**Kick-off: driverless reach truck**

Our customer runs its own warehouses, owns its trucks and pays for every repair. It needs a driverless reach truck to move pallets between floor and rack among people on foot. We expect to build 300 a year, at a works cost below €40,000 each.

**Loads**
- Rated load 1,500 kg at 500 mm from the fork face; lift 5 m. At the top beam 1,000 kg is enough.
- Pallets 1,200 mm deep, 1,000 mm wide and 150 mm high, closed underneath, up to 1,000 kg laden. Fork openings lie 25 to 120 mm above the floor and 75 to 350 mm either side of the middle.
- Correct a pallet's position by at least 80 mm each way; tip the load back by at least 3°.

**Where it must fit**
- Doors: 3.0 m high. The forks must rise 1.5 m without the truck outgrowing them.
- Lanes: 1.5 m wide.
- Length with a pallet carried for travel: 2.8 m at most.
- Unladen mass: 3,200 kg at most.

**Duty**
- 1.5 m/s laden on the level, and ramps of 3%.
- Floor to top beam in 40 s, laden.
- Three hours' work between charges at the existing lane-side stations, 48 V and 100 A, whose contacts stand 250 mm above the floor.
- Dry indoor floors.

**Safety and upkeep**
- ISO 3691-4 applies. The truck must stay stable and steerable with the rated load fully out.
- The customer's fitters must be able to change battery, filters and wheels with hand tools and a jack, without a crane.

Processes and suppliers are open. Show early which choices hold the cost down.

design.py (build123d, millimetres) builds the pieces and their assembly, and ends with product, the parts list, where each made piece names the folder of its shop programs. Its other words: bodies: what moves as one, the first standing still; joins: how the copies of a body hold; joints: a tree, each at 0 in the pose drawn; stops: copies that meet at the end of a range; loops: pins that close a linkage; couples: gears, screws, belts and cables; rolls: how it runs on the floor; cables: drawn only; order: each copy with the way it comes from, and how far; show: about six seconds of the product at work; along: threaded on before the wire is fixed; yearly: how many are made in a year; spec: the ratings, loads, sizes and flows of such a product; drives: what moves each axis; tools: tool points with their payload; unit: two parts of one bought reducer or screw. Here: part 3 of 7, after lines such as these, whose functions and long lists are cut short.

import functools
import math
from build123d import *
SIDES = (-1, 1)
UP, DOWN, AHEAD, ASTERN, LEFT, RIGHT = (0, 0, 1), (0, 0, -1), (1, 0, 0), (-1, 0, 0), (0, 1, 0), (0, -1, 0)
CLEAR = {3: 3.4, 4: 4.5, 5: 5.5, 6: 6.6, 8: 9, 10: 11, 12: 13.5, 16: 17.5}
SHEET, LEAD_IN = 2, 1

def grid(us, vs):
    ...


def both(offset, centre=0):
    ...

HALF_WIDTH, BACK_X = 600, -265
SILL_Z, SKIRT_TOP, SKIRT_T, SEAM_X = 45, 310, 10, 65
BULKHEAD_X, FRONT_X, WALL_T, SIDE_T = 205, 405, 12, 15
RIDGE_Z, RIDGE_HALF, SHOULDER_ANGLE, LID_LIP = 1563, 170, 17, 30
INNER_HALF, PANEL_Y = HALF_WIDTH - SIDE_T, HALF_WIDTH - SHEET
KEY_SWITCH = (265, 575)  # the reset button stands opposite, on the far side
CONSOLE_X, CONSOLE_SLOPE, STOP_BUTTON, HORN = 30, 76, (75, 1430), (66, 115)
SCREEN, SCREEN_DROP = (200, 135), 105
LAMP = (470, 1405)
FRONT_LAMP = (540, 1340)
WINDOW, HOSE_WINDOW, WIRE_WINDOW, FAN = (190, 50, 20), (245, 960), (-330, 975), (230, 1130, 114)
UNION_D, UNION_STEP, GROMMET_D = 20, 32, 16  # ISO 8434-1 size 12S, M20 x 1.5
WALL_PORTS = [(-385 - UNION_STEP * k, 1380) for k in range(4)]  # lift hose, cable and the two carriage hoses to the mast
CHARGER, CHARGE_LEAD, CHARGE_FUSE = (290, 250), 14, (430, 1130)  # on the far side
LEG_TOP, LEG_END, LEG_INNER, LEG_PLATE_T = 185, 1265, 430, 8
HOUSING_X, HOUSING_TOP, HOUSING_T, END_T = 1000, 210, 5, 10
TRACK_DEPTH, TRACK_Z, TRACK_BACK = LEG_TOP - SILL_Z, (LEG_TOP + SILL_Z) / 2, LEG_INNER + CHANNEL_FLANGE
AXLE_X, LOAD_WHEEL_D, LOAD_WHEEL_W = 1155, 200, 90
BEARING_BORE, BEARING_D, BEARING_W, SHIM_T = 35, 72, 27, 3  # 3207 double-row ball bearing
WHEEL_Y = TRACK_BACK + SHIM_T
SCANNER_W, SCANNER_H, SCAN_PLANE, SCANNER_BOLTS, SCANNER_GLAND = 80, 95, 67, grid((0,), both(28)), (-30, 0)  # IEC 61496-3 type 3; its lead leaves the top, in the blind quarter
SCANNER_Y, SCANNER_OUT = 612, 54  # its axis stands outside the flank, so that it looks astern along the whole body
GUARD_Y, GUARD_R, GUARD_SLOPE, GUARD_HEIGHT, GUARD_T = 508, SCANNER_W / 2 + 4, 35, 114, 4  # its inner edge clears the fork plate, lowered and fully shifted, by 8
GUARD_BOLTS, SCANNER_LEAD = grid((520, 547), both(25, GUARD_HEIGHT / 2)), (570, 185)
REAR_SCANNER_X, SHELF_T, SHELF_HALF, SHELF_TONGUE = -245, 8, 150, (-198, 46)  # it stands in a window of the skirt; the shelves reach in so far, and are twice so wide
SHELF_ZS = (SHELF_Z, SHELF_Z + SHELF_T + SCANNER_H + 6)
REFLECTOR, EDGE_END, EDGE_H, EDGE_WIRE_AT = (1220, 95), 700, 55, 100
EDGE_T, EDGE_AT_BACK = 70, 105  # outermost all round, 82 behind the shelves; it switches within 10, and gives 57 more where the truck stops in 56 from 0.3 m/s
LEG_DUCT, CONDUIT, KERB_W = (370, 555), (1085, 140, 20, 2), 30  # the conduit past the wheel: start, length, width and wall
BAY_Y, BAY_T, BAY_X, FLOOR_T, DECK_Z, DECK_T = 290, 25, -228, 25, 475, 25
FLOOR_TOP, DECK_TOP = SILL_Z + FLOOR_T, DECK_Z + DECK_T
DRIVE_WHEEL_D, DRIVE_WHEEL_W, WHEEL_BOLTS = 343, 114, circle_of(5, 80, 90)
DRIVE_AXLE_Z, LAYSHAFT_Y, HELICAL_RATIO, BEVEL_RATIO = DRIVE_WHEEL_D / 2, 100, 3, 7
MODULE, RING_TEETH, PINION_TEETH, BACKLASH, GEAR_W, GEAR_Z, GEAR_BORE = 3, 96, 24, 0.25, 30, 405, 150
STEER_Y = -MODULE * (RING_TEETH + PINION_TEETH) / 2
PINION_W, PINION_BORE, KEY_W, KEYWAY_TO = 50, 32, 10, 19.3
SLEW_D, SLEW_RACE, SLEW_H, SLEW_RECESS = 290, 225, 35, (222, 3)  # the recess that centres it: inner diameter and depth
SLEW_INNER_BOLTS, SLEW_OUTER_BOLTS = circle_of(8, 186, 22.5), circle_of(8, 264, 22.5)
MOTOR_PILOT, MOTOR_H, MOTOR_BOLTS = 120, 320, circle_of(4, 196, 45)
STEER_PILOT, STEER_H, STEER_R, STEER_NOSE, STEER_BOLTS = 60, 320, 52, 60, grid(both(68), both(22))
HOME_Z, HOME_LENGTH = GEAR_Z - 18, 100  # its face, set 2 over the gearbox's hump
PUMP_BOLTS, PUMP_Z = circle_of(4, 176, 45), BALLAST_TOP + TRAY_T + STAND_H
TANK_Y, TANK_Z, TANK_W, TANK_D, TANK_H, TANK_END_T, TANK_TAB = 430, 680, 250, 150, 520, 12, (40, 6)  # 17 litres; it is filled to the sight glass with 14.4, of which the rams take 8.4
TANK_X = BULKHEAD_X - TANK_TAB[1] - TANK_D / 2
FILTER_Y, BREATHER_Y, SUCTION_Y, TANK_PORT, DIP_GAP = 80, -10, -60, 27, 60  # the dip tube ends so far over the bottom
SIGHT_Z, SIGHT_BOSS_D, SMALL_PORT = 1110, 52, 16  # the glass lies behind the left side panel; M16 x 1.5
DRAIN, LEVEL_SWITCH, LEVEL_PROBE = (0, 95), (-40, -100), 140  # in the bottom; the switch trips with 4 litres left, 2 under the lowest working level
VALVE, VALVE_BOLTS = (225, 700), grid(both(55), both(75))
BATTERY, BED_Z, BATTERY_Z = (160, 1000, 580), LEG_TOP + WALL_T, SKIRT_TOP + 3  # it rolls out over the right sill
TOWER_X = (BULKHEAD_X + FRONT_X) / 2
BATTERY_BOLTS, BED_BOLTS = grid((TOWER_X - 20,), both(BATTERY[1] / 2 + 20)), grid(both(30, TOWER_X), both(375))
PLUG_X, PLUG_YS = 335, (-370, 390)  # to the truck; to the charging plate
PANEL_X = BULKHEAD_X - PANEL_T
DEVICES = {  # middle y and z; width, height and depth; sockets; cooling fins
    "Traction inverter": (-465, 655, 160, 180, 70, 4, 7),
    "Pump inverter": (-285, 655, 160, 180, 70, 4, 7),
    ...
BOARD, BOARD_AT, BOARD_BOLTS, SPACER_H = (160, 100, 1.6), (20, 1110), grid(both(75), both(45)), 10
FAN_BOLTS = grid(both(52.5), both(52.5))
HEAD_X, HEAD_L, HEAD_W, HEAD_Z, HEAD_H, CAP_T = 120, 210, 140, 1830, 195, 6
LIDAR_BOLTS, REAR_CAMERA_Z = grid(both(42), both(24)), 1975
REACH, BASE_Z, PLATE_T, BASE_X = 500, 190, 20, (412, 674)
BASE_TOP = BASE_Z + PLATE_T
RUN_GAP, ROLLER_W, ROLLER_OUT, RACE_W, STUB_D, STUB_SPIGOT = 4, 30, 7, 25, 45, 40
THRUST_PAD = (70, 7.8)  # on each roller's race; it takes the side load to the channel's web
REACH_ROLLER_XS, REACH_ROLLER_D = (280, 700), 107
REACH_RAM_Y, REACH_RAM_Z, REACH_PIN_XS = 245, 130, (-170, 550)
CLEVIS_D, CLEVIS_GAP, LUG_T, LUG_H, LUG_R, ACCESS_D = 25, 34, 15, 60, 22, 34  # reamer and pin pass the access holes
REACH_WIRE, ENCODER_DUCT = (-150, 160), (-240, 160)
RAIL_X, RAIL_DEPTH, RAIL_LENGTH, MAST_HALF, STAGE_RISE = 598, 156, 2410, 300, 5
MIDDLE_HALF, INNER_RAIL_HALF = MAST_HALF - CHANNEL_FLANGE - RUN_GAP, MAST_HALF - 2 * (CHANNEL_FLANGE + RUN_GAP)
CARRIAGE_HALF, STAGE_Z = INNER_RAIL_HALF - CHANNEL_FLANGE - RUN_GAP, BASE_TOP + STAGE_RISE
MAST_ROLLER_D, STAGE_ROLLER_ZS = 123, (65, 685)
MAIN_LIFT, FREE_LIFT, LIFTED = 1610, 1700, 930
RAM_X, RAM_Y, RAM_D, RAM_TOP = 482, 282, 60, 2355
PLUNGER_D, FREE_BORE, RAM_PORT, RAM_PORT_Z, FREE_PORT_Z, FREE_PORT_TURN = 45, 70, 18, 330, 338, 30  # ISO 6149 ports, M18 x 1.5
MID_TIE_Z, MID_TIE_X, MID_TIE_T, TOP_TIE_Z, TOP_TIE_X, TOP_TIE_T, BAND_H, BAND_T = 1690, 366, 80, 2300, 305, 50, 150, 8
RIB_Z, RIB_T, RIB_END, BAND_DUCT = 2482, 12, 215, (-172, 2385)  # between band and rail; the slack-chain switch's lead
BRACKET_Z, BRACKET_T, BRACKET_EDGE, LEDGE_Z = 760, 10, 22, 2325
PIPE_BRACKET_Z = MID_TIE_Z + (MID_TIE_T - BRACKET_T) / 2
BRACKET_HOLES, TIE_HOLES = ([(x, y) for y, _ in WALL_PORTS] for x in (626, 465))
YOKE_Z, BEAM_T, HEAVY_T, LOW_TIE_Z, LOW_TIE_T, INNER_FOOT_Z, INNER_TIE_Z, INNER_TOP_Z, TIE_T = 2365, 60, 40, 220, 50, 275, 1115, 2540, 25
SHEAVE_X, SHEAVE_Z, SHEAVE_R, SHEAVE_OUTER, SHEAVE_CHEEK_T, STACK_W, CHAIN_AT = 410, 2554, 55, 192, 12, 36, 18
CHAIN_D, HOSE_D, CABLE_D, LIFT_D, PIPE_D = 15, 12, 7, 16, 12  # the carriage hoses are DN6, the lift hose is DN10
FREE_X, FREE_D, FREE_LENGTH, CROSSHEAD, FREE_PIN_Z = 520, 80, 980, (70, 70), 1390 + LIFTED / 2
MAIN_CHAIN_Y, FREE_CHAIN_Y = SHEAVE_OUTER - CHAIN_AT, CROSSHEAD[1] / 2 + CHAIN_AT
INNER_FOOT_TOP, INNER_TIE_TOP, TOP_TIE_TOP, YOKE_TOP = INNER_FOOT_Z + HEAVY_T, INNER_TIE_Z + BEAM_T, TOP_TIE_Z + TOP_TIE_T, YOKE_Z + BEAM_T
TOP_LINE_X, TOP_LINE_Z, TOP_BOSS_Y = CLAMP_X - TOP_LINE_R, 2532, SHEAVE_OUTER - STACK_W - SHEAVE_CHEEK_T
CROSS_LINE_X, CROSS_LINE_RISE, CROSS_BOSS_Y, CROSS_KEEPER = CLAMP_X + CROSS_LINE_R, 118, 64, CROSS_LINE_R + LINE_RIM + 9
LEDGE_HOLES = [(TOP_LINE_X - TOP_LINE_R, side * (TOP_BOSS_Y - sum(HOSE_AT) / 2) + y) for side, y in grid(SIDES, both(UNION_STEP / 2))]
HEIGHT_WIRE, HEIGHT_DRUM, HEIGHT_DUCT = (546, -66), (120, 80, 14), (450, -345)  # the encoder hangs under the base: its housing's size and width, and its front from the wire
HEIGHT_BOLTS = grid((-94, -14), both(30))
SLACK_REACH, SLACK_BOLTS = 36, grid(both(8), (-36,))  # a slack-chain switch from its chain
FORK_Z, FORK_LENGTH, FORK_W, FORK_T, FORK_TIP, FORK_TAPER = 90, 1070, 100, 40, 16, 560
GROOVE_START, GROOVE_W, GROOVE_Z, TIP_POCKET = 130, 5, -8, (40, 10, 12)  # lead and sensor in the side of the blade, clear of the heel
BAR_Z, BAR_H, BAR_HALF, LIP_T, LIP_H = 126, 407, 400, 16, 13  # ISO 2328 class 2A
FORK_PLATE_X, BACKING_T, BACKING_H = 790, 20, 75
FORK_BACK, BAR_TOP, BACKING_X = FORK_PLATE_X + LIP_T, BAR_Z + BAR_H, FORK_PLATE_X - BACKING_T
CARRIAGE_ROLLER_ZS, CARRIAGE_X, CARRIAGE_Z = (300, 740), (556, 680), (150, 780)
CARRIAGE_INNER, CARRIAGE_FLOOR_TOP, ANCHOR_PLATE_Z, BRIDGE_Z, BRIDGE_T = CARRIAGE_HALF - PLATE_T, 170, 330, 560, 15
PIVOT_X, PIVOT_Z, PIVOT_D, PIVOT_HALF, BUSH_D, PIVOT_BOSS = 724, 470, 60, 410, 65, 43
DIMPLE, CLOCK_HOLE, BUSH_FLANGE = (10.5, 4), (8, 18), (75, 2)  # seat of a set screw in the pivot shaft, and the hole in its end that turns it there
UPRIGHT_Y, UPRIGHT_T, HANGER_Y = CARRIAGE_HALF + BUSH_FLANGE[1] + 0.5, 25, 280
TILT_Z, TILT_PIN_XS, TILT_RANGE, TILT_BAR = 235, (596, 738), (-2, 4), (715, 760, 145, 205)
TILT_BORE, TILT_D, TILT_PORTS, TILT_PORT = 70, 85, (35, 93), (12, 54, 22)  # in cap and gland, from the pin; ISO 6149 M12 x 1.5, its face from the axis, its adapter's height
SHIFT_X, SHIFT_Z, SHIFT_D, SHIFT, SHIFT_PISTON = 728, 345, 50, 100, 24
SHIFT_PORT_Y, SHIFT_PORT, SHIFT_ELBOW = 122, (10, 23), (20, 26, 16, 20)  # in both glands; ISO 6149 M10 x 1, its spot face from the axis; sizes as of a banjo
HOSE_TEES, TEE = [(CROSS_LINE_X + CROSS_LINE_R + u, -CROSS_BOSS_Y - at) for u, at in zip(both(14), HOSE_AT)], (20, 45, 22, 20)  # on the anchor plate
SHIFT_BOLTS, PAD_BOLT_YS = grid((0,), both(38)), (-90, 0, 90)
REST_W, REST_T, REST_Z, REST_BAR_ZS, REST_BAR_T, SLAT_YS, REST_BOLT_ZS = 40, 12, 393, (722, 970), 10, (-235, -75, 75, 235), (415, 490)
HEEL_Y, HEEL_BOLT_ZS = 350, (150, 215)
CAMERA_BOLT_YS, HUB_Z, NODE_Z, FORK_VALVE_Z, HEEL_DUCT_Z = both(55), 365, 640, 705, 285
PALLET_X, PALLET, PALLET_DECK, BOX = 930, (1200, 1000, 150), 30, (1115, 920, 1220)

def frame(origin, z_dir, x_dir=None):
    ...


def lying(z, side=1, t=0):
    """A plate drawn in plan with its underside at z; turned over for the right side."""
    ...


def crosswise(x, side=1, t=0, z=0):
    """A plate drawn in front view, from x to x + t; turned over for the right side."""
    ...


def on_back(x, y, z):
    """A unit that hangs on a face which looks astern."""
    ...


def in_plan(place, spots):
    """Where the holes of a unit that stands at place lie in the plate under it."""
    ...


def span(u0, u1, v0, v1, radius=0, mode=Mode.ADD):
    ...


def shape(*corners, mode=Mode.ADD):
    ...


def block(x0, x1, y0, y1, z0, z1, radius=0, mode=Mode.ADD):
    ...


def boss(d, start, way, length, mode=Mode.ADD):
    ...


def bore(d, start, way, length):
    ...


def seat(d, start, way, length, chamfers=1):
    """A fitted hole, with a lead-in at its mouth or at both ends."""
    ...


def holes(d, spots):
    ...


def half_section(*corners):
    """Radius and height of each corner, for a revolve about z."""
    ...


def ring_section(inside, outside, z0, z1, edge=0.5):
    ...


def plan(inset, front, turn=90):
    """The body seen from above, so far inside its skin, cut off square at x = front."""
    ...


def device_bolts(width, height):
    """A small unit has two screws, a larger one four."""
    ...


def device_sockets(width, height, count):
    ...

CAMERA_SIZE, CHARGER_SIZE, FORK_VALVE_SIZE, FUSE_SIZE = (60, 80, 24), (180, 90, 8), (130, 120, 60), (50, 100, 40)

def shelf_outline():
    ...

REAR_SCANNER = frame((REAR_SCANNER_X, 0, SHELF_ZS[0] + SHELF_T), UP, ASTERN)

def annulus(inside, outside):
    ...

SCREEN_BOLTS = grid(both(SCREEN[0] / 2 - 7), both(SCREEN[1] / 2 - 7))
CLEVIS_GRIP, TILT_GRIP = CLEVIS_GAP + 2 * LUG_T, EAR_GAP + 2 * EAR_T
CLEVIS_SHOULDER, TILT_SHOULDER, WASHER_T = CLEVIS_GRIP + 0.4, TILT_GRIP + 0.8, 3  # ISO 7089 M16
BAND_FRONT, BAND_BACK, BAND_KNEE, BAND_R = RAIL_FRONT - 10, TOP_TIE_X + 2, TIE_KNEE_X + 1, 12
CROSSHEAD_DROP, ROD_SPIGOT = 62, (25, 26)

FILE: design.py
def make_backrest_bar():
    with BuildPart() as part:
        block(0, REST_W, *both(BAR_HALF), 0, REST_BAR_T)
    return part.part


def make_backrest_slat():
    with BuildPart() as part:
        block(5, REST_W - 5, *both(REST_BAR_T / 2), 0, REST_BAR_ZS[1] - REST_BAR_ZS[0] - REST_BAR_T)
    return part.part


# ======================================================================================================================
# Standard parts

KEY_SIZE = {3: 2.5, 4: 3, 5: 4, 6: 5, 8: 6, 10: 8, 12: 10}


def hex_socket(across, z0, z1):
    with BuildSketch(Plane.XY.offset(z0)) as socket:
        RegularPolygon(across / 2, 6, major_radius=False)
    extrude(socket.sketch, z1 - z0, mode=Mode.SUBTRACT)


@functools.cache
def cap_screw(d, length):
    head = {3: 5.5, 4: 7, 5: 8.5, 6: 10, 8: 13, 10: 16, 12: 18}[d] / 2
    with BuildPart() as part:
        revolve(half_section((0, -length), (d / 2, -length), (d / 2, 0), (head, 0), (head, d), (0, d)), Axis.Z)
        hex_socket(KEY_SIZE[d], 0.45 * d, d)
    return part.part


@functools.cache
def button_screw(length):
    with BuildPart() as part:
        revolve(half_section((0, -length), (3, -length), (3, 0), (5.25, 0), (5.25, 0.5), (4.2, 2.2), (2.4, 3.3), (0, 3.3)), Axis.Z)
        hex_socket(4, 1.2, 3.3)
    return part.part


@functools.cache
def countersunk_screw(d, length):
    with BuildPart() as part:
        revolve(half_section((0, -length), (d / 2, -length), (d / 2, -0.62 * d), (1.12 * d, 0), (0, 0)), Axis.Z)
        hex_socket(KEY_SIZE[d] - 1, -0.4 * d, 0)
    return part.part


@functools.cache
def set_screw(d, length):
    with BuildPart() as part:
        boss(d, (0, 0, 0), DOWN, length)
        hex_socket(d / 2, -0.4 * d, 0)
    return part.part


@functools.cache
def nut(d, across, height):
    with BuildPart() as part:
        with BuildSketch():
            RegularPolygon(across / 2, 6, major_radius=False)
            Circle(d / 2, mode=Mode.SUBTRACT)
        extrude(amount=height)
    return part.part


@functools.cache
def ring(inside, outside, height):
    with BuildPart() as part:
        extrude(annulus(inside, outside), height)
    return part.part


def studding(length):
    with BuildPart() as part:
        boss(16, (0, 0, 0), DOWN, length)
    return part.part


def e_clip():
    with BuildPart() as part:
        with BuildSketch():
            add(annulus(12, 23))
            span(0, 12, -5, 5, mode=Mode.SUBTRACT)
        extrude(amount=1.3)
    return part.part


def board_spacer():
    with BuildPart() as part:
        add(nut(3, 5.5, SPACER_H))
        boss(3, (0, 0, -5), UP, 8)
    return part.part


def grommet():
    with BuildPart() as part:
        revolve(half_section((6.1, -WALL_T), (7.5, -WALL_T), (8.1, 2 - WALL_T), (8.1, 0), (11, 0), (11, 2), (6.1, 2)), Axis.Z)
    return part.part


def conduit_bush():
    _, _, width, wall = CONDUIT
    with BuildPart() as part:
        block(*both(width / 2), *both(width / 2), 0, 2, 2 * wall)
        block(*both(width / 2 - wall + 0.02), *both(width / 2 - wall + 0.02), -10, 0, wall)
        holes(10, [(0, 0)])
    return part.part


def dowel(d, length):
    with BuildPart() as part:
        revolve(ring_section(0, d, 0, length, d / 10), Axis.Z)
    return part.part


def lock_nut():
    with BuildPart() as part:
        add(nut(8, 13, 6.8))
        extrude(Pos(0, 0, 6.8) * annulus(8, 12), 2.4)
    return part.part


def pivot_bush():
    r, fit, (flange, t) = PIVOT_D / 2 + 0.02, BUSH_D / 2 + 0.04, BUSH_FLANGE
    with BuildPart() as part:
        revolve(half_section((r + 0.5, -PLATE_T), (fit - 0.5, -PLATE_T), (fit, 1.5 - PLATE_T), (fit, 0), (flange / 2, 0), (flange / 2, t), (r + 1, t), (r, t - 1), (r, 0.5 - PLATE_T)), Axis.Z)
    return part.part


UNION_TAIL, UNION_HEAD, BANJO = 36, 24, (26, 38, 25, 26)  # under and over the plate; a banjo's diameter and length, and the place and reach of its branch


def union():
    """Screws into its plate, and takes a swivel nut or a plug at each end."""
    with BuildPart() as part:
        revolve(ring_section(0, UNION_D, -UNION_TAIL, UNION_HEAD, 1), Axis.Z)
        add(nut(UNION_D - 2, 24, 8))
    return part.part


def banjo(stud_d, stud_length, branches=1, size=BANJO):
    """Its branches, along x, are set to any angle before the hollow bolt is tightened."""
    d, length, at, reach = size
    with BuildPart() as part:
        boss(stud_d, (0, 0, 0), DOWN, stud_length)
        boss(d, (0, 0, 0), UP, branches * length)
        hex_socket(10, branches * length - 6, branches * length)
        for k in range(branches):
            boss(d - 8, (0, 0, at + k * length), AHEAD, reach)
    return part.part


def hose_tee():
    """A hose comes in at its top, and a pipe leaves by the branch along x."""
    d, height, at, reach = TEE
    with BuildPart() as part:
        add(stud_unit(d, height, 12, 16))
        add(nut(d - 2, 22, 8))
        boss(d - 4, (0, 0, at), AHEAD, reach)
    return part.part


def window_lining():
    w, h, r = WINDOW
    with BuildPart() as part:
        for grown, z0, z1, mode in ((6, 0, 2, Mode.ADD), (0, -WALL_T, 0, Mode.ADD), (-2, -WALL_T, 2, Mode.SUBTRACT)):
            block(*both(w / 2 + grown), *both(h / 2 + grown), z0, z1, r + grown, mode)
    return part.part


EYE_Z = 23


def eye_bolt(eye=7):
    with BuildPart() as part:
        revolve(half_section((0, -12), (3, -12), (3, 0), (7, 0), (7, 4), (3, 6), (3, 19), (0, 19)), Axis.Z)
        boss(14, (-2, 0, EYE_Z), AHEAD, 4)
        bore(eye, (-2, 0, EYE_Z), AHEAD, 4)
    return part.part


ANCHOR_H, ANCHOR_STUD = 67, 85


def chain_anchor():
    with BuildPart() as part:
        boss(16, (0, 0, -ANCHOR_STUD), UP, ANCHOR_STUD + 22)
        block(-11, 11, -11, 11, 22, ANCHOR_H, 3)
        boss(6, (0, -13, ANCHOR_H - 12), LEFT, 26)
    return part.part


def stud_unit(d, height, stud, length):
    """A round buffer, reflector, switch, aerial or button that is held by its own stud."""
    with BuildPart() as part:
        revolve(half_section((0, -length), (stud / 2, -length), (stud / 2, 0), (d / 2, 0), (d / 2, 0.6 * height), (d / 2 - 0.3 * min(height, d), height), (0, height)), Axis.Z)
    return part.part


# ======================================================================================================================
# Bought units

def stop_button():
    with BuildPart() as part:
        revolve(half_section((0, -45), (11, -45), (11, 0), (15, 0), (15, 8), (10, 8), (10, 14), (20, 16), (20, 22), (12, 27), (0, 28)), Axis.Z)
    return part.part


def load_wheel_hub():
    with BuildPart() as part:
        fit, rim, w = BEARING_D / 2 - 0.012, LOAD_WHEEL_D / 2 - 18, LOAD_WHEEL_W
        revolve(half_section((fit, 0), (48, 0), (52, 25), (rim - 12, 25), (rim - 8, 0), (rim, 0), (rim, w), (rim - 8, w), (rim - 12, w - 25), (52, w - 25), (48, w), (fit, w),
                             (fit, w - BEARING_W), (fit - 4, w - BEARING_W), (fit - 4, BEARING_W), (fit, BEARING_W)), Axis.Z)
    return part.part


def roller_ring(d):
    with BuildPart() as part:
        revolve(ring_section(ROLLER_RACE + 0.1, d, 0, ROLLER_W, 2), Axis.Z)
    return part.part


def thrust_pad():
    with BuildPart() as part:
        revolve(half_section((0, 0), (THRUST_PAD[0] / 2, 0), (THRUST_PAD[0] / 2, THRUST_PAD[1] - 2), (THRUST_PAD[0] / 2 - 4, THRUST_PAD[1]), (0, THRUST_PAD[1])), Axis.Z)
    return part.part


def tyre(d, width, thickness):
    with BuildPart() as part:
        revolve(half_section((d / 2 - thickness, 0), (d / 2 - 5, 0), (d / 2, 5), (d / 2, width - 5), (d / 2 - 5, width), (d / 2 - thickness, width)), Axis.Z)
    return part.part


HUB_FACE, WHEEL_DISC = 40, 15  # the gearbox's wheel flange off the middle; the wheel's disc


def drive_wheel_rim():
    rim, half = DRIVE_WHEEL_D / 2 - 25, DRIVE_WHEEL_W / 2
    with BuildPart() as part:
        revolve(half_section((25.05, HUB_FACE - WHEEL_DISC), (rim - 18, HUB_FACE - WHEEL_DISC), (rim - 12, -half), (rim, -half), (rim, half), (rim - 12, half), (rim - 16, HUB_FACE), (25.05, HUB_FACE)), Axis.Z)
        holes(CLEAR[12], WHEEL_BOLTS)
    return part.part


HELICAL_Z, CASE_Y = (358, 378), (66, 160)

def gearbox_case():
    with BuildPart() as part:
        boss(220, (0, 0, GEAR_Z - 20), UP, 20)
        boss(GEAR_BORE - 0.04, (0, 0, GEAR_Z), UP, GEAR_W + 10)
        boss(190, (0, 0, 350), UP, 35)
        boss(170, (0, LAYSHAFT_Y, 350), UP, 35)
        block(-50, 50, CASE_Y[0], 140, DRIVE_AXLE_Z, 350, 18)
        boss(200, (0, CASE_Y[0], DRIVE_AXLE_Z), LEFT, CASE_Y[1] - CASE_Y[0])
        bore(154, (0, LAYSHAFT_Y, HELICAL_Z[0] - 0.2), UP, 20.4)
        bore(54, (0, 0, HELICAL_Z[0] - 0.2), UP, 20.4)
        bore(40.1, (0, 0, HELICAL_Z[1]), UP, 80)
        bore(30.1, (0, LAYSHAFT_Y, 250), UP, 110)
        bore(172, (0, 83.8, DRIVE_AXLE_Z), LEFT, 44.4)
        bore(50.1, (0, CASE_Y[0], DRIVE_AXLE_Z), LEFT, 85)
        for u, v in SLEW_INNER_BOLTS:
            bore(10, (u, v, GEAR_Z), DOWN, 18)
    return part.part


def gearbox_input():
    """Helical pinion on its pitch circle, with a socket for the motor's plug-in shaft."""
    r = LAYSHAFT_Y / (1 + HELICAL_RATIO)
    with BuildPart() as part:
        revolve(half_section((0, HELICAL_Z[0]), (r, HELICAL_Z[0]), (r, HELICAL_Z[1]), (20, HELICAL_Z[1]), (20, 462), (0, 462)), Axis.Z)
        extrude(Pos(0, 0, 420) * flatted(24), 42, mode=Mode.SUBTRACT)
        seat(24, (0, 0, 462), DOWN, 2)
    return part.part


def flatted(d):
    with BuildSketch() as section:
        Circle(d / 2)
        span(d / 2 - 2, d, -d, d, mode=Mode.SUBTRACT)
    return section.sketch


def gearbox_layshaft():
    """Helical wheel and spiral-bevel pinion on their pitch faces."""
    r, z = LAYSHAFT_Y * HELICAL_RATIO / (1 + HELICAL_RATIO) - 0.5, DRIVE_AXLE_Z
    with BuildPart() as part:
        revolve(half_section((0, z + 60), (60 / BEVEL_RATIO - 0.3, z + 60), (84 / BEVEL_RATIO - 0.3, z + 84), (11.7, z + 87), (15, z + 87), (15, HELICAL_Z[0]), (r, HELICAL_Z[0]), (r, HELICAL_Z[1]), (0, HELICAL_Z[1])), Axis.Z)
    return part.part


def gearbox_output():
    """Crown wheel, axle and wheel flange."""
    with BuildPart() as part:
        revolve(half_section((0, HUB_FACE - WHEEL_DISC), (25, HUB_FACE - WHEEL_DISC), (25, HUB_FACE), (55, HUB_FACE), (55, 64), (25, 64), (25, 84), (32, 84), (32, 114), (60, 114),
                             (60, LAYSHAFT_Y + 60 / BEVEL_RATIO + 0.3), (84, LAYSHAFT_Y + 84 / BEVEL_RATIO + 0.3), (84, 128), (25, 128), (25, 150), (0, 150)), Axis.Z)
        for u, v in WHEEL_BOLTS:
            bore(12, (u, v, HUB_FACE), UP, 24)
    return part.part


def slewing_outer_ring():
    with BuildPart() as part:
        revolve(ring_section(SLEW_RACE + 0.1, SLEW_D - 0.1, 0, SLEW_H), Axis.Z)
        revolve(Pos(0, 0, -SLEW_RECESS[1]) * ring_section(SLEW_RACE - 10, SLEW_RACE + 10.2, 9.9, 20.1, 3), Axis.Z, mode=Mode.SUBTRACT)
        holes(10, SLEW_OUTER_BOLTS)
    return part.part


def slewing_inner_ring():
    with BuildPart() as part:
        add(ring(GEAR_BORE, SLEW_RACE, SLEW_H))
        revolve(ring_section(SLEW_RACE - 10, SLEW_RACE + 10, 15, 25, 3), Axis.Z)  # the ball row
        with Locations(*[(u, v, SLEW_H) for u, v in SLEW_INNER_BOLTS]):
            CounterBoreHole(CLEAR[10] / 2, 9, 11)
    return part.part


def traction_motor():
    pilot = MOTOR_PILOT / 2 - 0.02
    with BuildPart() as part:
        revolve(half_section((15.05, -10), (pilot - LEAD_IN, -10), (pilot, LEAD_IN - 10), (pilot, 0), (110, 0), (110, 15), (85, 15), (85, MOTOR_H - 70), (88, MOTOR_H - 70), (88, MOTOR_H), (15.05, MOTOR_H),
                             (15.05, MOTOR_H - 30), (55, MOTOR_H - 30), (55, 30), (15.05, 30)), Axis.Z)
        with Locations((0, 0, MOTOR_H - 35)), PolarLocations(88, 20):
            Box(12, 10, 44, mode=Mode.SUBTRACT)
        block(-40, 40, -122, -80, 170, 230, 6)
        holes(CLEAR[10], MOTOR_BOLTS)
    return part.part


def traction_rotor():
    with BuildPart() as part:
        revolve(half_section((0, -37), (15, -37), (15, 30.2), (20, 30.2), (20, 55), (54.5, 55), (54.5, MOTOR_H - 55), (20, MOTOR_H - 55), (20, MOTOR_H - 30.2), (15, MOTOR_H - 30.2),
                             (15, MOTOR_H + 3), (60, MOTOR_H + 3), (60, MOTOR_H + 13), (6, MOTOR_H + 13), (6, MOTOR_H + 80), (0, MOTOR_H + 80)), Axis.Z)
        extrude(Pos(0, 0, -77) * flatted(23.7), 40)
        chamfer(part.edges().group_by(Axis.Z)[0], LEAD_IN)
    return part.part


def traction_brake():
    with BuildPart() as part:
        revolve(half_section((63, 0), (75, 0), (75, 55), (10, 55), (10, 13.4), (63, 13.4)), Axis.Z)
    return part.part


def traction_encoder():
    with BuildPart() as part:
        boss(60, (0, 0, 0), UP, 35)
        bore(12.1, (0, 0, 0), UP, 28)
    return part.part


def steering_motor():
    """The gearbox's nose reaches through the plate, and holds the shaft just over the pinion."""
    pilot, r = STEER_PILOT / 2 - 0.02, STEER_R
    with BuildPart() as part:
        revolve(half_section((19.05, -STEER_NOSE), (pilot - 1, -STEER_NOSE), (pilot - 1, -DECK_T), (pilot, 4 - DECK_T), (pilot, 0), (r + 3, 0), (r + 3, 12), (r, 12), (r, 125), (r - 6, 125), (r - 6, 135),
                             (42, 135), (42, STEER_H - 40), (34, STEER_H - 35), (34, STEER_H), (0, STEER_H), (0, 60.2), (30.2, 60.2), (30.2, 39.8), (19.05, 39.8)), Axis.Z)
        for side in SIDES:
            block(side * 40, side * 78, -32, 32, 0, 12, 8)
        holes(CLEAR[8], STEER_BOLTS)
    return part.part


PINION_Z = GEAR_Z + GEAR_W + 1 - PINION_W


def steering_shaft():
    end, shoulder, r = PINION_Z + 0.5 - DECK_TOP, PINION_Z + PINION_W - DECK_TOP, PINION_BORE / 2 - 0.01
    with BuildPart() as part:
        revolve(half_section((0, end), (r - LEAD_IN, end), (r, end + LEAD_IN), (r, shoulder), (19, shoulder), (19, 40), (30, 40), (30, 60), (0, 60)), Axis.Z)
        block(11, PINION_BORE / 2 + 3, *both(KEY_W / 2 - 0.01), end + 2, shoulder - 2)
        bore(8, (0, 0, end), UP, 19)
    return part.part


def home_switch():
    with BuildPart() as part:
        boss(12, (0, 0, 0), UP, HOME_LENGTH)
    return part.part


def pump_unit():
    with BuildPart() as part:
        block(-80, 80, -80, 80, 0, 14, 12)
        revolve(half_section((0, -30), (55, -30), (55, 14), (75, 14), (75, 250), (78, 250), (78, 320), (66, 330), (0, 330)), Axis.Z)
        with Locations((0, 0, 285)), PolarLocations(78, 18):
            Box(10, 10, 44, mode=Mode.SUBTRACT)
        block(-38, 38, -38, 38, -115, -30, 10)
        boss(26, (-50, 0, -75), AHEAD, 100)
        holes(CLEAR[8], PUMP_BOLTS)
    return part.part


FILTER_PORT = (48, 70)  # out from its axis; up from the lid


def return_filter():
    with BuildPart() as part:
        add(stud_unit(76, 110, TANK_PORT, TANK_END_T))
        boss(26, (0, 0, FILTER_PORT[1]), RIGHT, FILTER_PORT[0])
        extrude(annulus(19, 22), TANK_H - TANK_END_T - DIP_GAP, dir=DOWN)
    return part.part


DRAIN_H, LEVEL_H = 70, 50


def drain_cock():
    """A hose on its tail leads the oil out over the left sill."""
    with BuildPart() as part:
        add(stud_unit(26, 45, SMALL_PORT, TANK_END_T))
        boss(13, (0, 0, 45), UP, DRAIN_H - 45)
        boss(10, (0, 0, 22), LEFT, 20)
        block(-22, 6, 16, 20, 17, 27)
    return part.part


def level_switch():
    with BuildPart() as part:
        add(stud_unit(27, LEVEL_H, SMALL_PORT, TANK_END_T))
        boss(10, (0, 0, -TANK_END_T), DOWN, LEVEL_PROBE)
    return part.part


HEIGHT_CAN = (58, 50)


def height_encoder():
    """Spring drum for 6 m of wire, which leaves by a nozzle at the origin; the encoder stands on its side."""
    size, width, front = HEIGHT_DRUM
    with BuildPart() as part:
        block(front - size, front, *both(width / 2), -size, 0, 6)
        boss(HEIGHT_CAN[0], (front - size / 2, -width / 2, -size / 2), RIGHT, HEIGHT_CAN[1])
        boss(GROMMET_D - 2, (0, 0, 0), UP, PLATE_T + 4)
        for u, v in HEIGHT_BOLTS:
            bore(6, (u, v, 0), DOWN, 14)
    return part.part


SLACK_H = 100  # its roller leans on the chain so far over the plate


def slack_switch():
    roller_x = SLACK_REACH - CHAIN_D / 2 - 9
    with BuildPart() as part:
        block(-15, 15, -44, 12, 0, FLANGE_T, 2)
        block(-15, 15, -12, 12, FLANGE_T, 70, 2)
        with BuildSketch(Plane.XZ):
            shape((-6, 65), (6, 65), (roller_x + 4, SLACK_H), (roller_x - 4, SLACK_H))
        extrude(amount=2, both=True)
        boss(18, (roller_x, -6, SLACK_H), LEFT, 12)
        holes(CLEAR[5], SLACK_BOLTS)
    return part.part


VALVE_SIZE = (140, 180, 70)
VALVE_COILS = grid(both(22), (-42, 0, 42))


def valve_block():
    with BuildPart() as part:
        block(*both(VALVE_SIZE[0] / 2), *both(VALVE_SIZE[1] / 2), 0, VALVE_SIZE[2])
        for u, v in VALVE_COILS:
            boss(36, (u, v, VALVE_SIZE[2]), UP, 45)
        holes(CLEAR[8], VALVE_BOLTS)
        bore(14, (VALVE_SIZE[0] / 2, 0, VALVE_SIZE[2] / 2), ASTERN, 15)
    return part.part


def battery():
    (w, l, h), foot = BATTERY, BATTERY_BOLTS[1][1]
    with BuildPart() as part:
        block(*both(w / 2), *both(l / 2), 0, h, 8)
        block(-50, 10, *both(foot + 18), 0, 10)
        holes(CLEAR[10], [(x - TOWER_X, y) for x, y in BATTERY_BOLTS])
        for y in PLUG_YS:
            block(*both(25, PLUG_X - TOWER_X), *both(45, y), h, h + PLUG_SEAT, 4)
            for v in both(20, y):
                seat(10, (PLUG_X - TOWER_X, v, h + PLUG_SEAT), DOWN, 22)
        for y in both(l / 2 - 30):
            block(-30, 30, *both(4, y), h, h + 45)
            bore(25, (0, y - 4, h + 24), LEFT, 8)
    return part.part


PLUG_SEAT, PLUG_H = 25, 72


def battery_plug():
    with BuildPart() as part:
        block(-22, 22, -42, 42, 0, PLUG_H, 4)
        for y in both(20):
            revolve(Pos(0, y) * ring_section(0, 10.04, -20, 1, 1), Axis((0, y, 0), UP))
        block(-6, 6, -40, 40, PLUG_H, PLUG_H + 45)
        block(-6, 6, -32, 32, PLUG_H, PLUG_H + 33, mode=Mode.SUBTRACT)
    return part.part


def roller_bed():
    height, end = BATTERY_Z - BED_Z, BATTERY_BOLTS[1][1]
    with BuildPart() as part:
        block(-60, 60, *both(end + 20), 0, height - 6)
        block(-56, 56, *both(end + 20), FLANGE_T, height, mode=Mode.SUBTRACT)
        for k in range(8):
            boss(50, (-56, 125 * (k - 3.5), height - 25), AHEAD, 112)
        for x, y in BATTERY_BOLTS:
            block(-56, 56, *both(20, y), height - 25, height)
            bore(10, (x - TOWER_X, y, height), DOWN, 25)
        holes(CLEAR[8], [(x - TOWER_X, y) for x, y in BED_BOLTS])
    return part.part


FLANGE_T, SOCKET_H = 5, 10


@functools.cache
def device(width, height, depth, sockets=0, fins=0, screw=5):
    """A housed unit on a mounting flange, with two rows of sockets on its face."""
    with BuildPart() as part:
        block(*both(width / 2), *both(height / 2), 0, FLANGE_T, 3)
        block(*both(width / 2), *both(height / 2 - 16), FLANGE_T, depth, 3)
        holes(CLEAR[screw], device_bolts(width, height))
        for u, v in device_sockets(width, height, sockets):
            boss(16, (u, v, depth), UP, SOCKET_H)
        for k in range(fins):
            block(*both(2, (k - (fins - 1) / 2) * width / (fins + 1)), *both(height / 2 - 50), depth, depth + SOCKET_H)
    return part.part


def rear_camera():
    with BuildPart() as part:
        add(device(*CAMERA_SIZE, screw=4))
        boss(26, (0, 0, CAMERA_SIZE[2]), UP, 4)
    return part.part


def charging_plate():
    """It lies within the safety edge, and its pads are sunk."""
    with BuildPart() as part:
        add(device(*CHARGER_SIZE))
        for u in both(42):
            block(*both(32, u), -18, 18, CHARGER_SIZE[2] - 2, CHARGER_SIZE[2], 4, Mode.SUBTRACT)
    return part.part


def fan():
    with BuildPart() as part:
        block(-60, 60, -60, 60, 0, 25, 6)
        holes(FAN[2], [(0, 0)])
        boss(44, (0, 0, 0), UP, 24)
        with Locations((0, 0, 12)), PolarLocations(39, 7):
            Box(40, 26, 2, rotation=(35, 0, 0))
        holes(CLEAR[4], FAN_BOLTS)
    return part.part


def scanner():
    """It looks along x, through a window that runs three quarters of the way round."""
    r = SCANNER_W / 2
    with BuildPart() as part:
        with BuildSketch():
            Circle(r)
            span(-r, 0, -r, r, 8)
            span(-r / 2, 0, -r, r)
        extrude(amount=SCANNER_H)
        revolve(Rot(0, 0, -135) * half_section((r - 10, SCAN_PLANE - 15), (2 * r, SCAN_PLANE - 15), (2 * r, SCAN_PLANE + 15), (r - 3, SCAN_PLANE + 15)), Axis.Z, 270, mode=Mode.SUBTRACT)
        for u, v in SCANNER_BOLTS:
            bore(5, (u, v, 0), UP, 10)
    return part.part


def safety_edge():
    shift = EDGE_AT_BACK - EDGE_T
    with BuildPart() as part:
        extrude(Pos(-shift, 0) * plan(-EDGE_T, EDGE_END + shift), EDGE_H)
        chamfer([e for e in part.edges() if e.center().X < EDGE_END - 1 and abs(e.tangent_at(0).Z) < 0.5], EDGE_H / 4)
        extrude(plan(0, EDGE_END), EDGE_H, mode=Mode.SUBTRACT)
        extrude(Pos(0, 0, SHELF_ZS[0] - SILL_Z) * shelf_outline(), EDGE_H, dir=UP, mode=Mode.SUBTRACT)
    return part.part


def lidar():
    with BuildPart() as part:
        block(-49, 49, -32, 32, 0, 5, 4)
        block(-32, 32, -32, 32, 5, 32, 8)
        with Locations((0, 0, 32)):
            Sphere(27, arc_size1=0, align=(Align.CENTER, Align.CENTER, Align.MIN))
        holes(CLEAR[4], LIDAR_BOLTS)
    return part.part


def screen():
    with BuildPart() as part:
        block(*both(SCREEN[0] / 2), *both(SCREEN[1] / 2), 0, 9, 6)
        block(*both(SCREEN[0] / 2 - 16), *both(SCREEN[1] / 2 - 16), -30, 0, 3)
        block(*both(77), *both(45), 8, 9, mode=Mode.SUBTRACT)
        for u, v in SCREEN_BOLTS:
            bore(4, (u, v, 0), UP, 7)
    return part.part


HOOK_BACK, HOOK_H, HOOK_PLAY = LIP_T + BACKING_T, 37, 2
GROOVE_ENDS = [(GROOVE_START, -FORK_T / 2), (FORK_T + FORK_LENGTH - TIP_POCKET[0] + 3, GROOVE_Z)]


def fork():
    """Side view, with the origin where the back of the shank meets the top of the blade; hooks to ISO 2328 class 2A."""
    tip, top, low, lip = FORK_T + FORK_LENGTH, BAR_TOP - FORK_Z, BAR_Z - FORK_Z - HOOK_PLAY, -LIP_T - HOOK_PLAY
    with BuildPart() as part:
        with BuildSketch() as outline:
            shape((0, -FORK_T), (tip - FORK_TAPER, -FORK_T), (tip, -FORK_TIP), (tip, 0), (FORK_T, 0), (FORK_T, top + HOOK_H - 15), (FORK_T - 15, top + HOOK_H), (-HOOK_BACK, top + HOOK_H),
                  (-HOOK_BACK, top - LIP_H + HOOK_PLAY), (lip, top - LIP_H + HOOK_PLAY), (lip, top), (0, top), (0, low), (lip, low), (lip, low + LIP_H), (-HOOK_BACK, low + LIP_H),
                  (-HOOK_BACK, low - 28), (0, low - 28))
            fillet([v for v in outline.vertices() if (round(v.X), round(v.Y)) == (FORK_T, 0)], 20)
            fillet([v for v in outline.vertices() if (round(v.X), round(v.Y)) == (0, -FORK_T)], 35)
        extrude(amount=FORK_W)
        with BuildSketch(Plane.XY.offset(FORK_W)):
            SlotArc(Edge.make_line(*GROOVE_ENDS), GROOVE_W)
        extrude(amount=GROOVE_W, dir=DOWN, mode=Mode.SUBTRACT)
        block(tip - TIP_POCKET[0], tip + 10, *both(TIP_POCKET[1] / 2, GROOVE_Z), FORK_W - TIP_POCKET[2], FORK_W, 2.5, Mode.SUBTRACT)
        bore(CLEAR[10], (BACKING_T / 2 - HOOK_BACK, top + HOOK_H, FORK_W / 2), RIGHT, HOOK_H + LIP_H)
    return part.part


def pallet_camera():
    with BuildPart() as part:
        block(-28, LIP_T / 2, -70, 70, -36, 0, 4)
        for y in both(28):
            bore(20, (LIP_T / 2, y, -18), ASTERN, 2)
        holes(CLEAR[5], grid((0,), CAMERA_BOLT_YS))
    return part.part


HEEL_DEPTH, HEEL_SEAT = 64, 18


def pallet_switch():
    with BuildPart() as part:
        block(-35, 35, 60, 235, 0, HEEL_DEPTH, 5)
        with Locations(*[(0, z, HEEL_DEPTH) for z in HEEL_BOLT_ZS]):
            CounterBoreHole(CLEAR[6] / 2, 6, HEEL_DEPTH - HEEL_SEAT)
    return part.part


def tip_sensor():
    with BuildPart() as part:
        block(3 - TIP_POCKET[0], -1, *both(TIP_POCKET[1] / 2 - 0.1), -TIP_POCKET[2], -1)
    return part.part


def barrel_section(outside, piston, rod, length, floor, gland):
    return half_section((0, 0), (outside / 2 - 1, 0), (outside / 2, 1), (outside / 2, length - 1), (outside / 2 - 1, length), (rod / 2 + 0.05, length), (rod / 2 + 0.05, length - gland),
                        (piston / 2 + 0.05, length - gland), (piston / 2 + 0.05, floor), (0, floor))


def rod_section(piston, rod, length, thickness):
    return half_section((0, 0), (piston / 2, 0), (piston / 2, thickness), (rod / 2, thickness), (rod / 2, length), (0, length))


PISTON_H, GLAND_H = 40, 45
RAM_FLOOR = RAM_TOP - BASE_TOP - GLAND_H - PISTON_H - MAIN_LIFT
FREE_FLOOR = FREE_LENGTH - GLAND_H - PISTON_H - FREE_LIFT / 2
FREE_ROD_Z = INNER_FOOT_TOP + FREE_FLOOR + LIFTED / 2


SPOT_FACE = 4


def port(z, outside):
    """One port at the foot, which looks astern, with its spot face."""
    bore(BANJO[0] + 2, (SPOT_FACE - outside / 2, 0, z), ASTERN, SPOT_FACE)
    bore(RAM_PORT, (SPOT_FACE - outside / 2, 0, z), AHEAD, 22)


def main_ram_barrel():
    with BuildPart() as part:
        revolve(barrel_section(RAM_D, 50, PLUNGER_D, RAM_TOP - BASE_TOP, RAM_FLOOR, GLAND_H), Axis.Z)
        bore(22, (0, 0, RAM_FLOOR), DOWN, RAM_FLOOR + BASE_TOP - RAM_PORT_Z + RAM_PORT)
        port(RAM_PORT_Z - BASE_TOP, RAM_D)
        bore(12, (0, 0, 0), UP, 24)
    return part.part


def main_ram_rod():
    """A plunger: the oil passes the flats of its guide collar, so that only the rod's area lifts."""
    length = YOKE_Z - BASE_TOP - RAM_FLOOR
    with BuildPart() as part:
        revolve(rod_section(50, PLUNGER_D, length, PISTON_H), Axis.Z)
        for side in SIDES:
            block(side * (PLUNGER_D / 2 + 0.5), side * 30, -25, 25, 0, PISTON_H, mode=Mode.SUBTRACT)
        bore(12, (0, 0, length), DOWN, 24)
    return part.part


def free_ram_barrel():
    with BuildPart() as part:
        revolve(barrel_section(FREE_D, FREE_BORE, 50, FREE_LENGTH, FREE_FLOOR, GLAND_H), Axis.Z)
        port(FREE_PORT_Z - INNER_FOOT_TOP, FREE_D)
        bore(12, (-18, 0, FREE_FLOOR), DOWN, FREE_FLOOR + INNER_FOOT_TOP - FREE_PORT_Z)
        bore(12, (0, 0, 0), UP, 24)
    return part.part


def free_ram_rod():
    length = FREE_PIN_Z - CROSSHEAD_DROP - FREE_ROD_Z
    with BuildPart() as part:
        revolve(rod_section(FREE_BORE, 50, length, PISTON_H), Axis.Z)
        boss(ROD_SPIGOT[0] - 0.04, (0, 0, length), UP, ROD_SPIGOT[1])
    return part.part


def pin_eye(z, neck):
    """A cylinder's eye about y, with its neck along z."""
    boss(2 * LUG_R - 2, (0, 0.5 - CLEVIS_GAP / 2, z), LEFT, CLEVIS_GAP - 1)
    block(-15, 15, *both(CLEVIS_GAP / 2 - 0.5), *sorted((z, z + neck)))
    bore(CLEVIS_D, (0, -CLEVIS_GAP, z), LEFT, 2 * CLEVIS_GAP)


REACH_BARREL = (42, 30 + PISTON_H + REACH + 35)  # from the pin; length
REACH_SPAN = REACH_PIN_XS[1] - REACH_PIN_XS[0]


def reach_barrel():
    with BuildPart() as part:
        revolve(Pos(0, 0, REACH_BARREL[0]) * barrel_section(50, 40, 25, REACH_BARREL[1], 30, 35), Axis.Z)
        pin_eye(0, REACH_BARREL[0])
        block(22, 48, -20, 20, REACH_BARREL[0], REACH_BARREL[0] + 30)  # counterbalance valve
    return part.part


def reach_rod():
    start = REACH_BARREL[0] + 30
    with BuildPart() as part:
        revolve(Pos(0, 0, start) * rod_section(40, 25, REACH_SPAN - start - 18, PISTON_H), Axis.Z)
        pin_eye(REACH_SPAN, -20)
    return part.part


TILT_SPAN = TILT_PIN_XS[1] - TILT_PIN_XS[0]
TILT_STROKE = tuple(round((PIVOT_Z - TILT_Z) * math.sin(math.radians(a)) + math.copysign(0.4, a), 1) for a in TILT_RANGE)


TILT_FLOOR, TILT_CHAMBER = LUG_R + 2 + 16, 20 + TILT_STROKE[1] - TILT_STROKE[0]


def tilt_barrel():
    """Each port is drilled through to its end face of the chamber, so that the piston never covers it."""
    d, face, _ = TILT_PORT
    with BuildPart() as part:
        revolve(Pos(0, 0, LUG_R + 2) * barrel_section(TILT_D, TILT_BORE, 32, 16 + TILT_CHAMBER + 20, 16, 20), Axis.Z)
        pin_eye(0, LUG_R + 2)
        for z, way in zip(TILT_PORTS, (UP, DOWN)):
            boss(22, (face, 0, z), ASTERN, face - TILT_D / 2 + 4)
            bore(d, (face, 0, z), ASTERN, 12)
            bore(5, (face, 0, z), ASTERN, face - 23)
            bore(4, (26, 0, z), way, 10)
    return part.part


def tilt_rod():
    start = TILT_FLOOR - TILT_STROKE[0]
    with BuildPart() as part:
        revolve(Pos(0, 0, start) * rod_section(TILT_BORE, 32, TILT_SPAN - start - 18, 20), Axis.Z)
        pin_eye(TILT_SPAN, -20)
    return part.part


SHIFT_HALF, SHIFT_ROD_HALF = UPRIGHT_Y + UPRIGHT_T, HANGER_Y - 2


def shift_barrel():
    """Its ports are sunk in the glands, beyond the piston's travel; their elbows go on once it is through the uprights."""
    (d, face), end = SHIFT_PORT, SHIFT + SHIFT_PISTON / 2
    with BuildPart() as part:
        boss(SHIFT_D - 0.1, (0, 0, -SHIFT_HALF), UP, 2 * SHIFT_HALF)
        block(-26, 26, -48, 48, SHIFT_HALF, SHIFT_HALF + 6, 12)
        holes(CLEAR[8], SHIFT_BOLTS)
        holes(22.1, [(0, 0)])
        bore(40.1, (0, 0, -end), UP, 2 * end)
        for side in SIDES:
            bore(SHIFT_ELBOW[0] + 1, (0, -face, side * SHIFT_PORT_Y), RIGHT, SHIFT_D / 2)
            bore(d, (0, -face, side * SHIFT_PORT_Y), LEFT, 10)
            bore(4, (0, 7.5 - face, side * SHIFT_PORT_Y), (0, 0, -side), SHIFT_PORT_Y - end)
    return part.part


def shift_rod():
    """It only pushes: its hardened ends lie between two set screws, and slide on their tips as the shaft bends or the pad wears."""
    with BuildPart() as part:
        boss(22, (0, 0, -SHIFT_ROD_HALF), UP, 2 * SHIFT_ROD_HALF)
        boss(40, (0, 0, -SHIFT_PISTON / 2), UP, SHIFT_PISTON)
    return part.part


def pallet():
    l, w, h = PALLET
    with BuildPart() as part:
        block(0, l, *both(w / 2), 0, h, 20)
        for side in SIDES:
            block(0, l, side * 75, side * (w / 2 - 150), 25, h - PALLET_DECK, mode=Mode.SUBTRACT)
            block(l / 2 + side * 95, l / 2 + side * (l / 2 - 190), *both(w / 2), 25, h - PALLET_DECK, mode=Mode.SUBTRACT)
        for a, b in grid(SIDES, SIDES):
            block(l / 2 + a * 95, l / 2 + a * (l / 2 - 190), b * 75, b * (w / 2 - 150), 0, 25, mode=Mode.SUBTRACT)
    return part.part


def load_box():
    with BuildPart() as part:
        block(*both(BOX[0] / 2), *both(BOX[1] / 2), 0, BOX[2])
        block(*both(BOX[0] / 2 - 6), *both(BOX[1] / 2 - 6), 6, BOX[2] - 6, mode=Mode.SUBTRACT)
    return part.part


# ======================================================================================================================
# Places of repeated things

def across(side):
    return (0, side, 0)


RAISED = Pos(0, 0, LIFTED)
BRIDGE_X = CARRIAGE_X[1] - BRIDGE_T
LEAN = 0.5  # the welding jig sets each stub toward the flange that its roller bears on: down in the tracks; in the mast the lower one astern, the upper one ahead
ROLLERS = (  # the body that carries it, the body that it runs in, the foot of its stub, the side
    [("reach", "chassis", (x, side * (LEG_INNER - RUN_GAP), TRACK_Z - LEAN), side) for side, x in grid(SIDES, REACH_ROLLER_XS)]
    + [("middle stage", "reach", (x, side * MIDDLE_HALF, STAGE_Z + z), side) for side in SIDES for x, z in zip(both(LEAN, RAIL_X), STAGE_ROLLER_ZS)]
    + [("inner stage", "middle stage", (x, side * INNER_RAIL_HALF, STAGE_Z + z), side) for side in SIDES for x, z in zip(both(LEAN, RAIL_X), STAGE_ROLLER_ZS)]
    + [("carriage", "inner stage", (x, side * CARRIAGE_HALF, LIFTED + z), side) for side in SIDES for x, z in zip(both(LEAN, RAIL_X), CARRIAGE_ROLLER_ZS)])
STUBS = [frame(at, across(side)) for *_, at, side in ROLLERS]
ROLLER_RACE = 80
SHEAVE_SETS = (  # the body, the face that the set starts from, and the way it is stacked
    [("middle stage", (SHEAVE_X, side * SHEAVE_OUTER, SHEAVE_Z), -side) for side in SIDES]
    + [("crosshead", (FREE_X, side * CROSSHEAD[1] / 2, FREE_PIN_Z), side) for side in SIDES])
STACKS = [frame(at, across(way)) for _, at, way in SHEAVE_SETS]
BOSS_SETS = ([("middle stage", (TOP_LINE_X, side * TOP_BOSS_Y, TOP_LINE_Z), -side) for side in SIDES]
             + [("crosshead", (CROSS_LINE_X, side * CROSS_BOSS_Y, FREE_PIN_Z + CROSS_LINE_RISE), side) for side in SIDES])
BOSSES = [frame(at, across(way)) for _, at, way in BOSS_SETS]
WHEELS = [frame((AXLE_X, side * WHEEL_Y, LOAD_WHEEL_D / 2), across(side)) for side in SIDES]
AXLES = [frame((AXLE_X, side * HALF_WIDTH, LOAD_WHEEL_D / 2), across(side), (-side, 0, 0)) for side in SIDES]
BEARING_RACE = 52
BEARINGS = [w * Pos(0, 0, z) for w in WHEELS for z in (0, LOAD_WHEEL_W - BEARING_W)] + [s * Pos(0, 0, SHIM_T) for s in STACKS]
ANCHORS = [  # the body, the top of the plate, the plate's thickness
    (body, (x, side * y, z), t) for body, x, y, z, t in (
        ("reach", SHEAVE_X - SHEAVE_R, MAIN_CHAIN_Y, TOP_TIE_TOP, TOP_TIE_T),
        ("inner stage", SHEAVE_X + SHEAVE_R, MAIN_CHAIN_Y, INNER_FOOT_TOP, HEAVY_T),
        ("inner stage", FREE_X - SHEAVE_R, FREE_CHAIN_Y, INNER_TIE_TOP, BEAM_T),
        ("carriage", FREE_X + SHEAVE_R, FREE_CHAIN_Y, LIFTED + ANCHOR_PLATE_Z + TIE_T, TIE_T)) for side in SIDES]
CLEVISES = [frame((x, y + grip / 2, z), LEFT) for x, y, z, grip in (  # each at its pin's shoulder
    [(x, REACH_RAM_Y, REACH_RAM_Z, CLEVIS_GRIP) for x in REACH_PIN_XS] + [(x, 0, LIFTED + TILT_Z, grip) for x, grip in zip(TILT_PIN_XS, (CLEVIS_GRIP, TILT_SHOULDER))])]
GUARD_X = LEG_END + END_T
GUARDS = [Pos(GUARD_X, 0, 0) * lying(SILL_Z, side, GUARD_HEIGHT) for side in SIDES]
# A leg scanner's blind quarter lies on its leg: it sees from dead astern, along the flank, round to straight across the front.
SCANNERS = [frame((GUARD_X + SCANNER_OUT, side * SCANNER_Y, SILL_Z + GUARD_T), UP, (1, side, 0)) for side in SIDES] + [REAR_SCANNER]
DRIVE_AXLE = frame((0, 0, DRIVE_AXLE_Z), LEFT)
STEER_TURN = Pos(0, STEER_Y, 0) * Rot(0, 0, 180 / PINION_TEETH)
PANEL_UNITS = {name: on_back(PANEL_X, y, z) for name, (y, z, *_) in DEVICES.items()}
BOARD_FRAME = on_back(PANEL_X - SPACER_H, *BOARD_AT)
LAMPS = [on_back(BULKHEAD_X, y, LAMP[1]) for y in both(LAMP[0])] + [frame((FRONT_X, y, FRONT_LAMP[1]), AHEAD) for y in both(FRONT_LAMP[0])]
REACH_ENCODER = frame((BULKHEAD_X + WALL_T, *REACH_WIRE), AHEAD, DOWN)

REAR_CAMERA = on_back(HEAD_X - HEAD_L / 2, 0, REAR_CAMERA_Z)
CHARGER_FRAME, FUSE_FRAME = frame((CHARGER[0], HALF_WIDTH, CHARGER[1]), LEFT), frame((BULKHEAD_X + WALL_T, *CHARGE_FUSE), AHEAD)
PLUG_Z = BATTERY_Z + BATTERY[2] + PLUG_SEAT
NODE, FORK_VALVE, HUB = RAISED * crosswise(CARRIAGE_X[1], z=NODE_Z), RAISED * on_back(BRIDGE_X, 0, FORK_VALVE_Z), RAISED * on_back(FORK_PLATE_X, 0, HUB_Z)
BUTTONS = [frame((STOP_BUTTON[0], side * RIDGE_HALF, STOP_BUTTON[1]), across(side)) for side in SIDES]
SWITCHES = [frame((KEY_SWITCH[0], side * HALF_WIDTH, KEY_SWITCH[1]), across(side)) for side in SIDES]
GROMMETS = ([on_back(BULKHEAD_X, *ENCODER_DUCT)] + [Pos(LEG_DUCT[0], y, BED_Z) for y in both(LEG_DUCT[1])] + [frame((x, INNER_HALF, CHARGER[1]), RIGHT) for x in both(CHARGE_LEAD, CHARGER[0])]
            + [frame((GUARD_X, y, SCANNER_LEAD[1]), AHEAD) for y in both(SCANNER_LEAD[0])]
            + [Pos(*in_plan(place, [SCANNER_GLAND])[0], z) for place, z in zip(SCANNERS, (SILL_Z + GUARD_HEIGHT, SILL_Z + GUARD_HEIGHT, SHELF_ZS[1] + SHELF_T))]
            + [Pos(*HEIGHT_DUCT, BASE_TOP), frame((BAND_BACK + BAND_T, *BAND_DUCT), AHEAD)])
CONDUIT_Y, CONDUIT_Z = LEG_INNER + KERB_W + CONDUIT[2] / 2, LEG_TOP + CONDUIT[2] / 2
CONDUIT_ENDS = [frame((x, y, CONDUIT_Z), way) for y in both(CONDUIT_Y) for x, way in ((CONDUIT[0], ASTERN), (CONDUIT[0] + CONDUIT[1], AHEAD))]
LIFT_LINE, CABLE_LINE, CARRIAGE_LINES = 0, 1, (2, 3)
ON_WALL = [frame((FRONT_X, y, z), AHEAD, DOWN) for y, z in WALL_PORTS]
ON_BRACKET = [frame((x, y, BRACKET_Z + BRACKET_T), UP, ASTERN) for x, y in BRACKET_HOLES]
ON_TIE = [Pos(x, y, PIPE_BRACKET_Z + BRACKET_T) for x, y in TIE_HOLES]
ON_LEDGE = [Pos(*LEDGE_HOLES[k], LEDGE_Z + BRACKET_T) for k in (1, 0, 2, 3)]
BURST_VALVES = ([frame((RAM_X - RAM_D / 2 + SPOT_FACE, y, RAM_PORT_Z), ASTERN, way) for y, way in zip(both(RAM_Y), (UP, DOWN))]
                + [frame((FREE_X - FREE_D / 2 + SPOT_FACE, 0, FREE_PORT_Z), ASTERN, RIGHT) * Rot(0, 0, FREE_PORT_TURN)])
PRESSURE_SENSOR = on_back(BULKHEAD_X, *VALVE) * frame((VALVE_SIZE[0] / 2, 0, VALVE_SIZE[2] / 2), AHEAD)
SIGHT, LEVEL_FRAME = frame((TANK_X, TANK_Y + TANK_W / 2, SIGHT_Z), LEFT), Pos(TANK_X, TANK_Y, TANK_Z) * frame((*LEVEL_SWITCH, 0), DOWN)
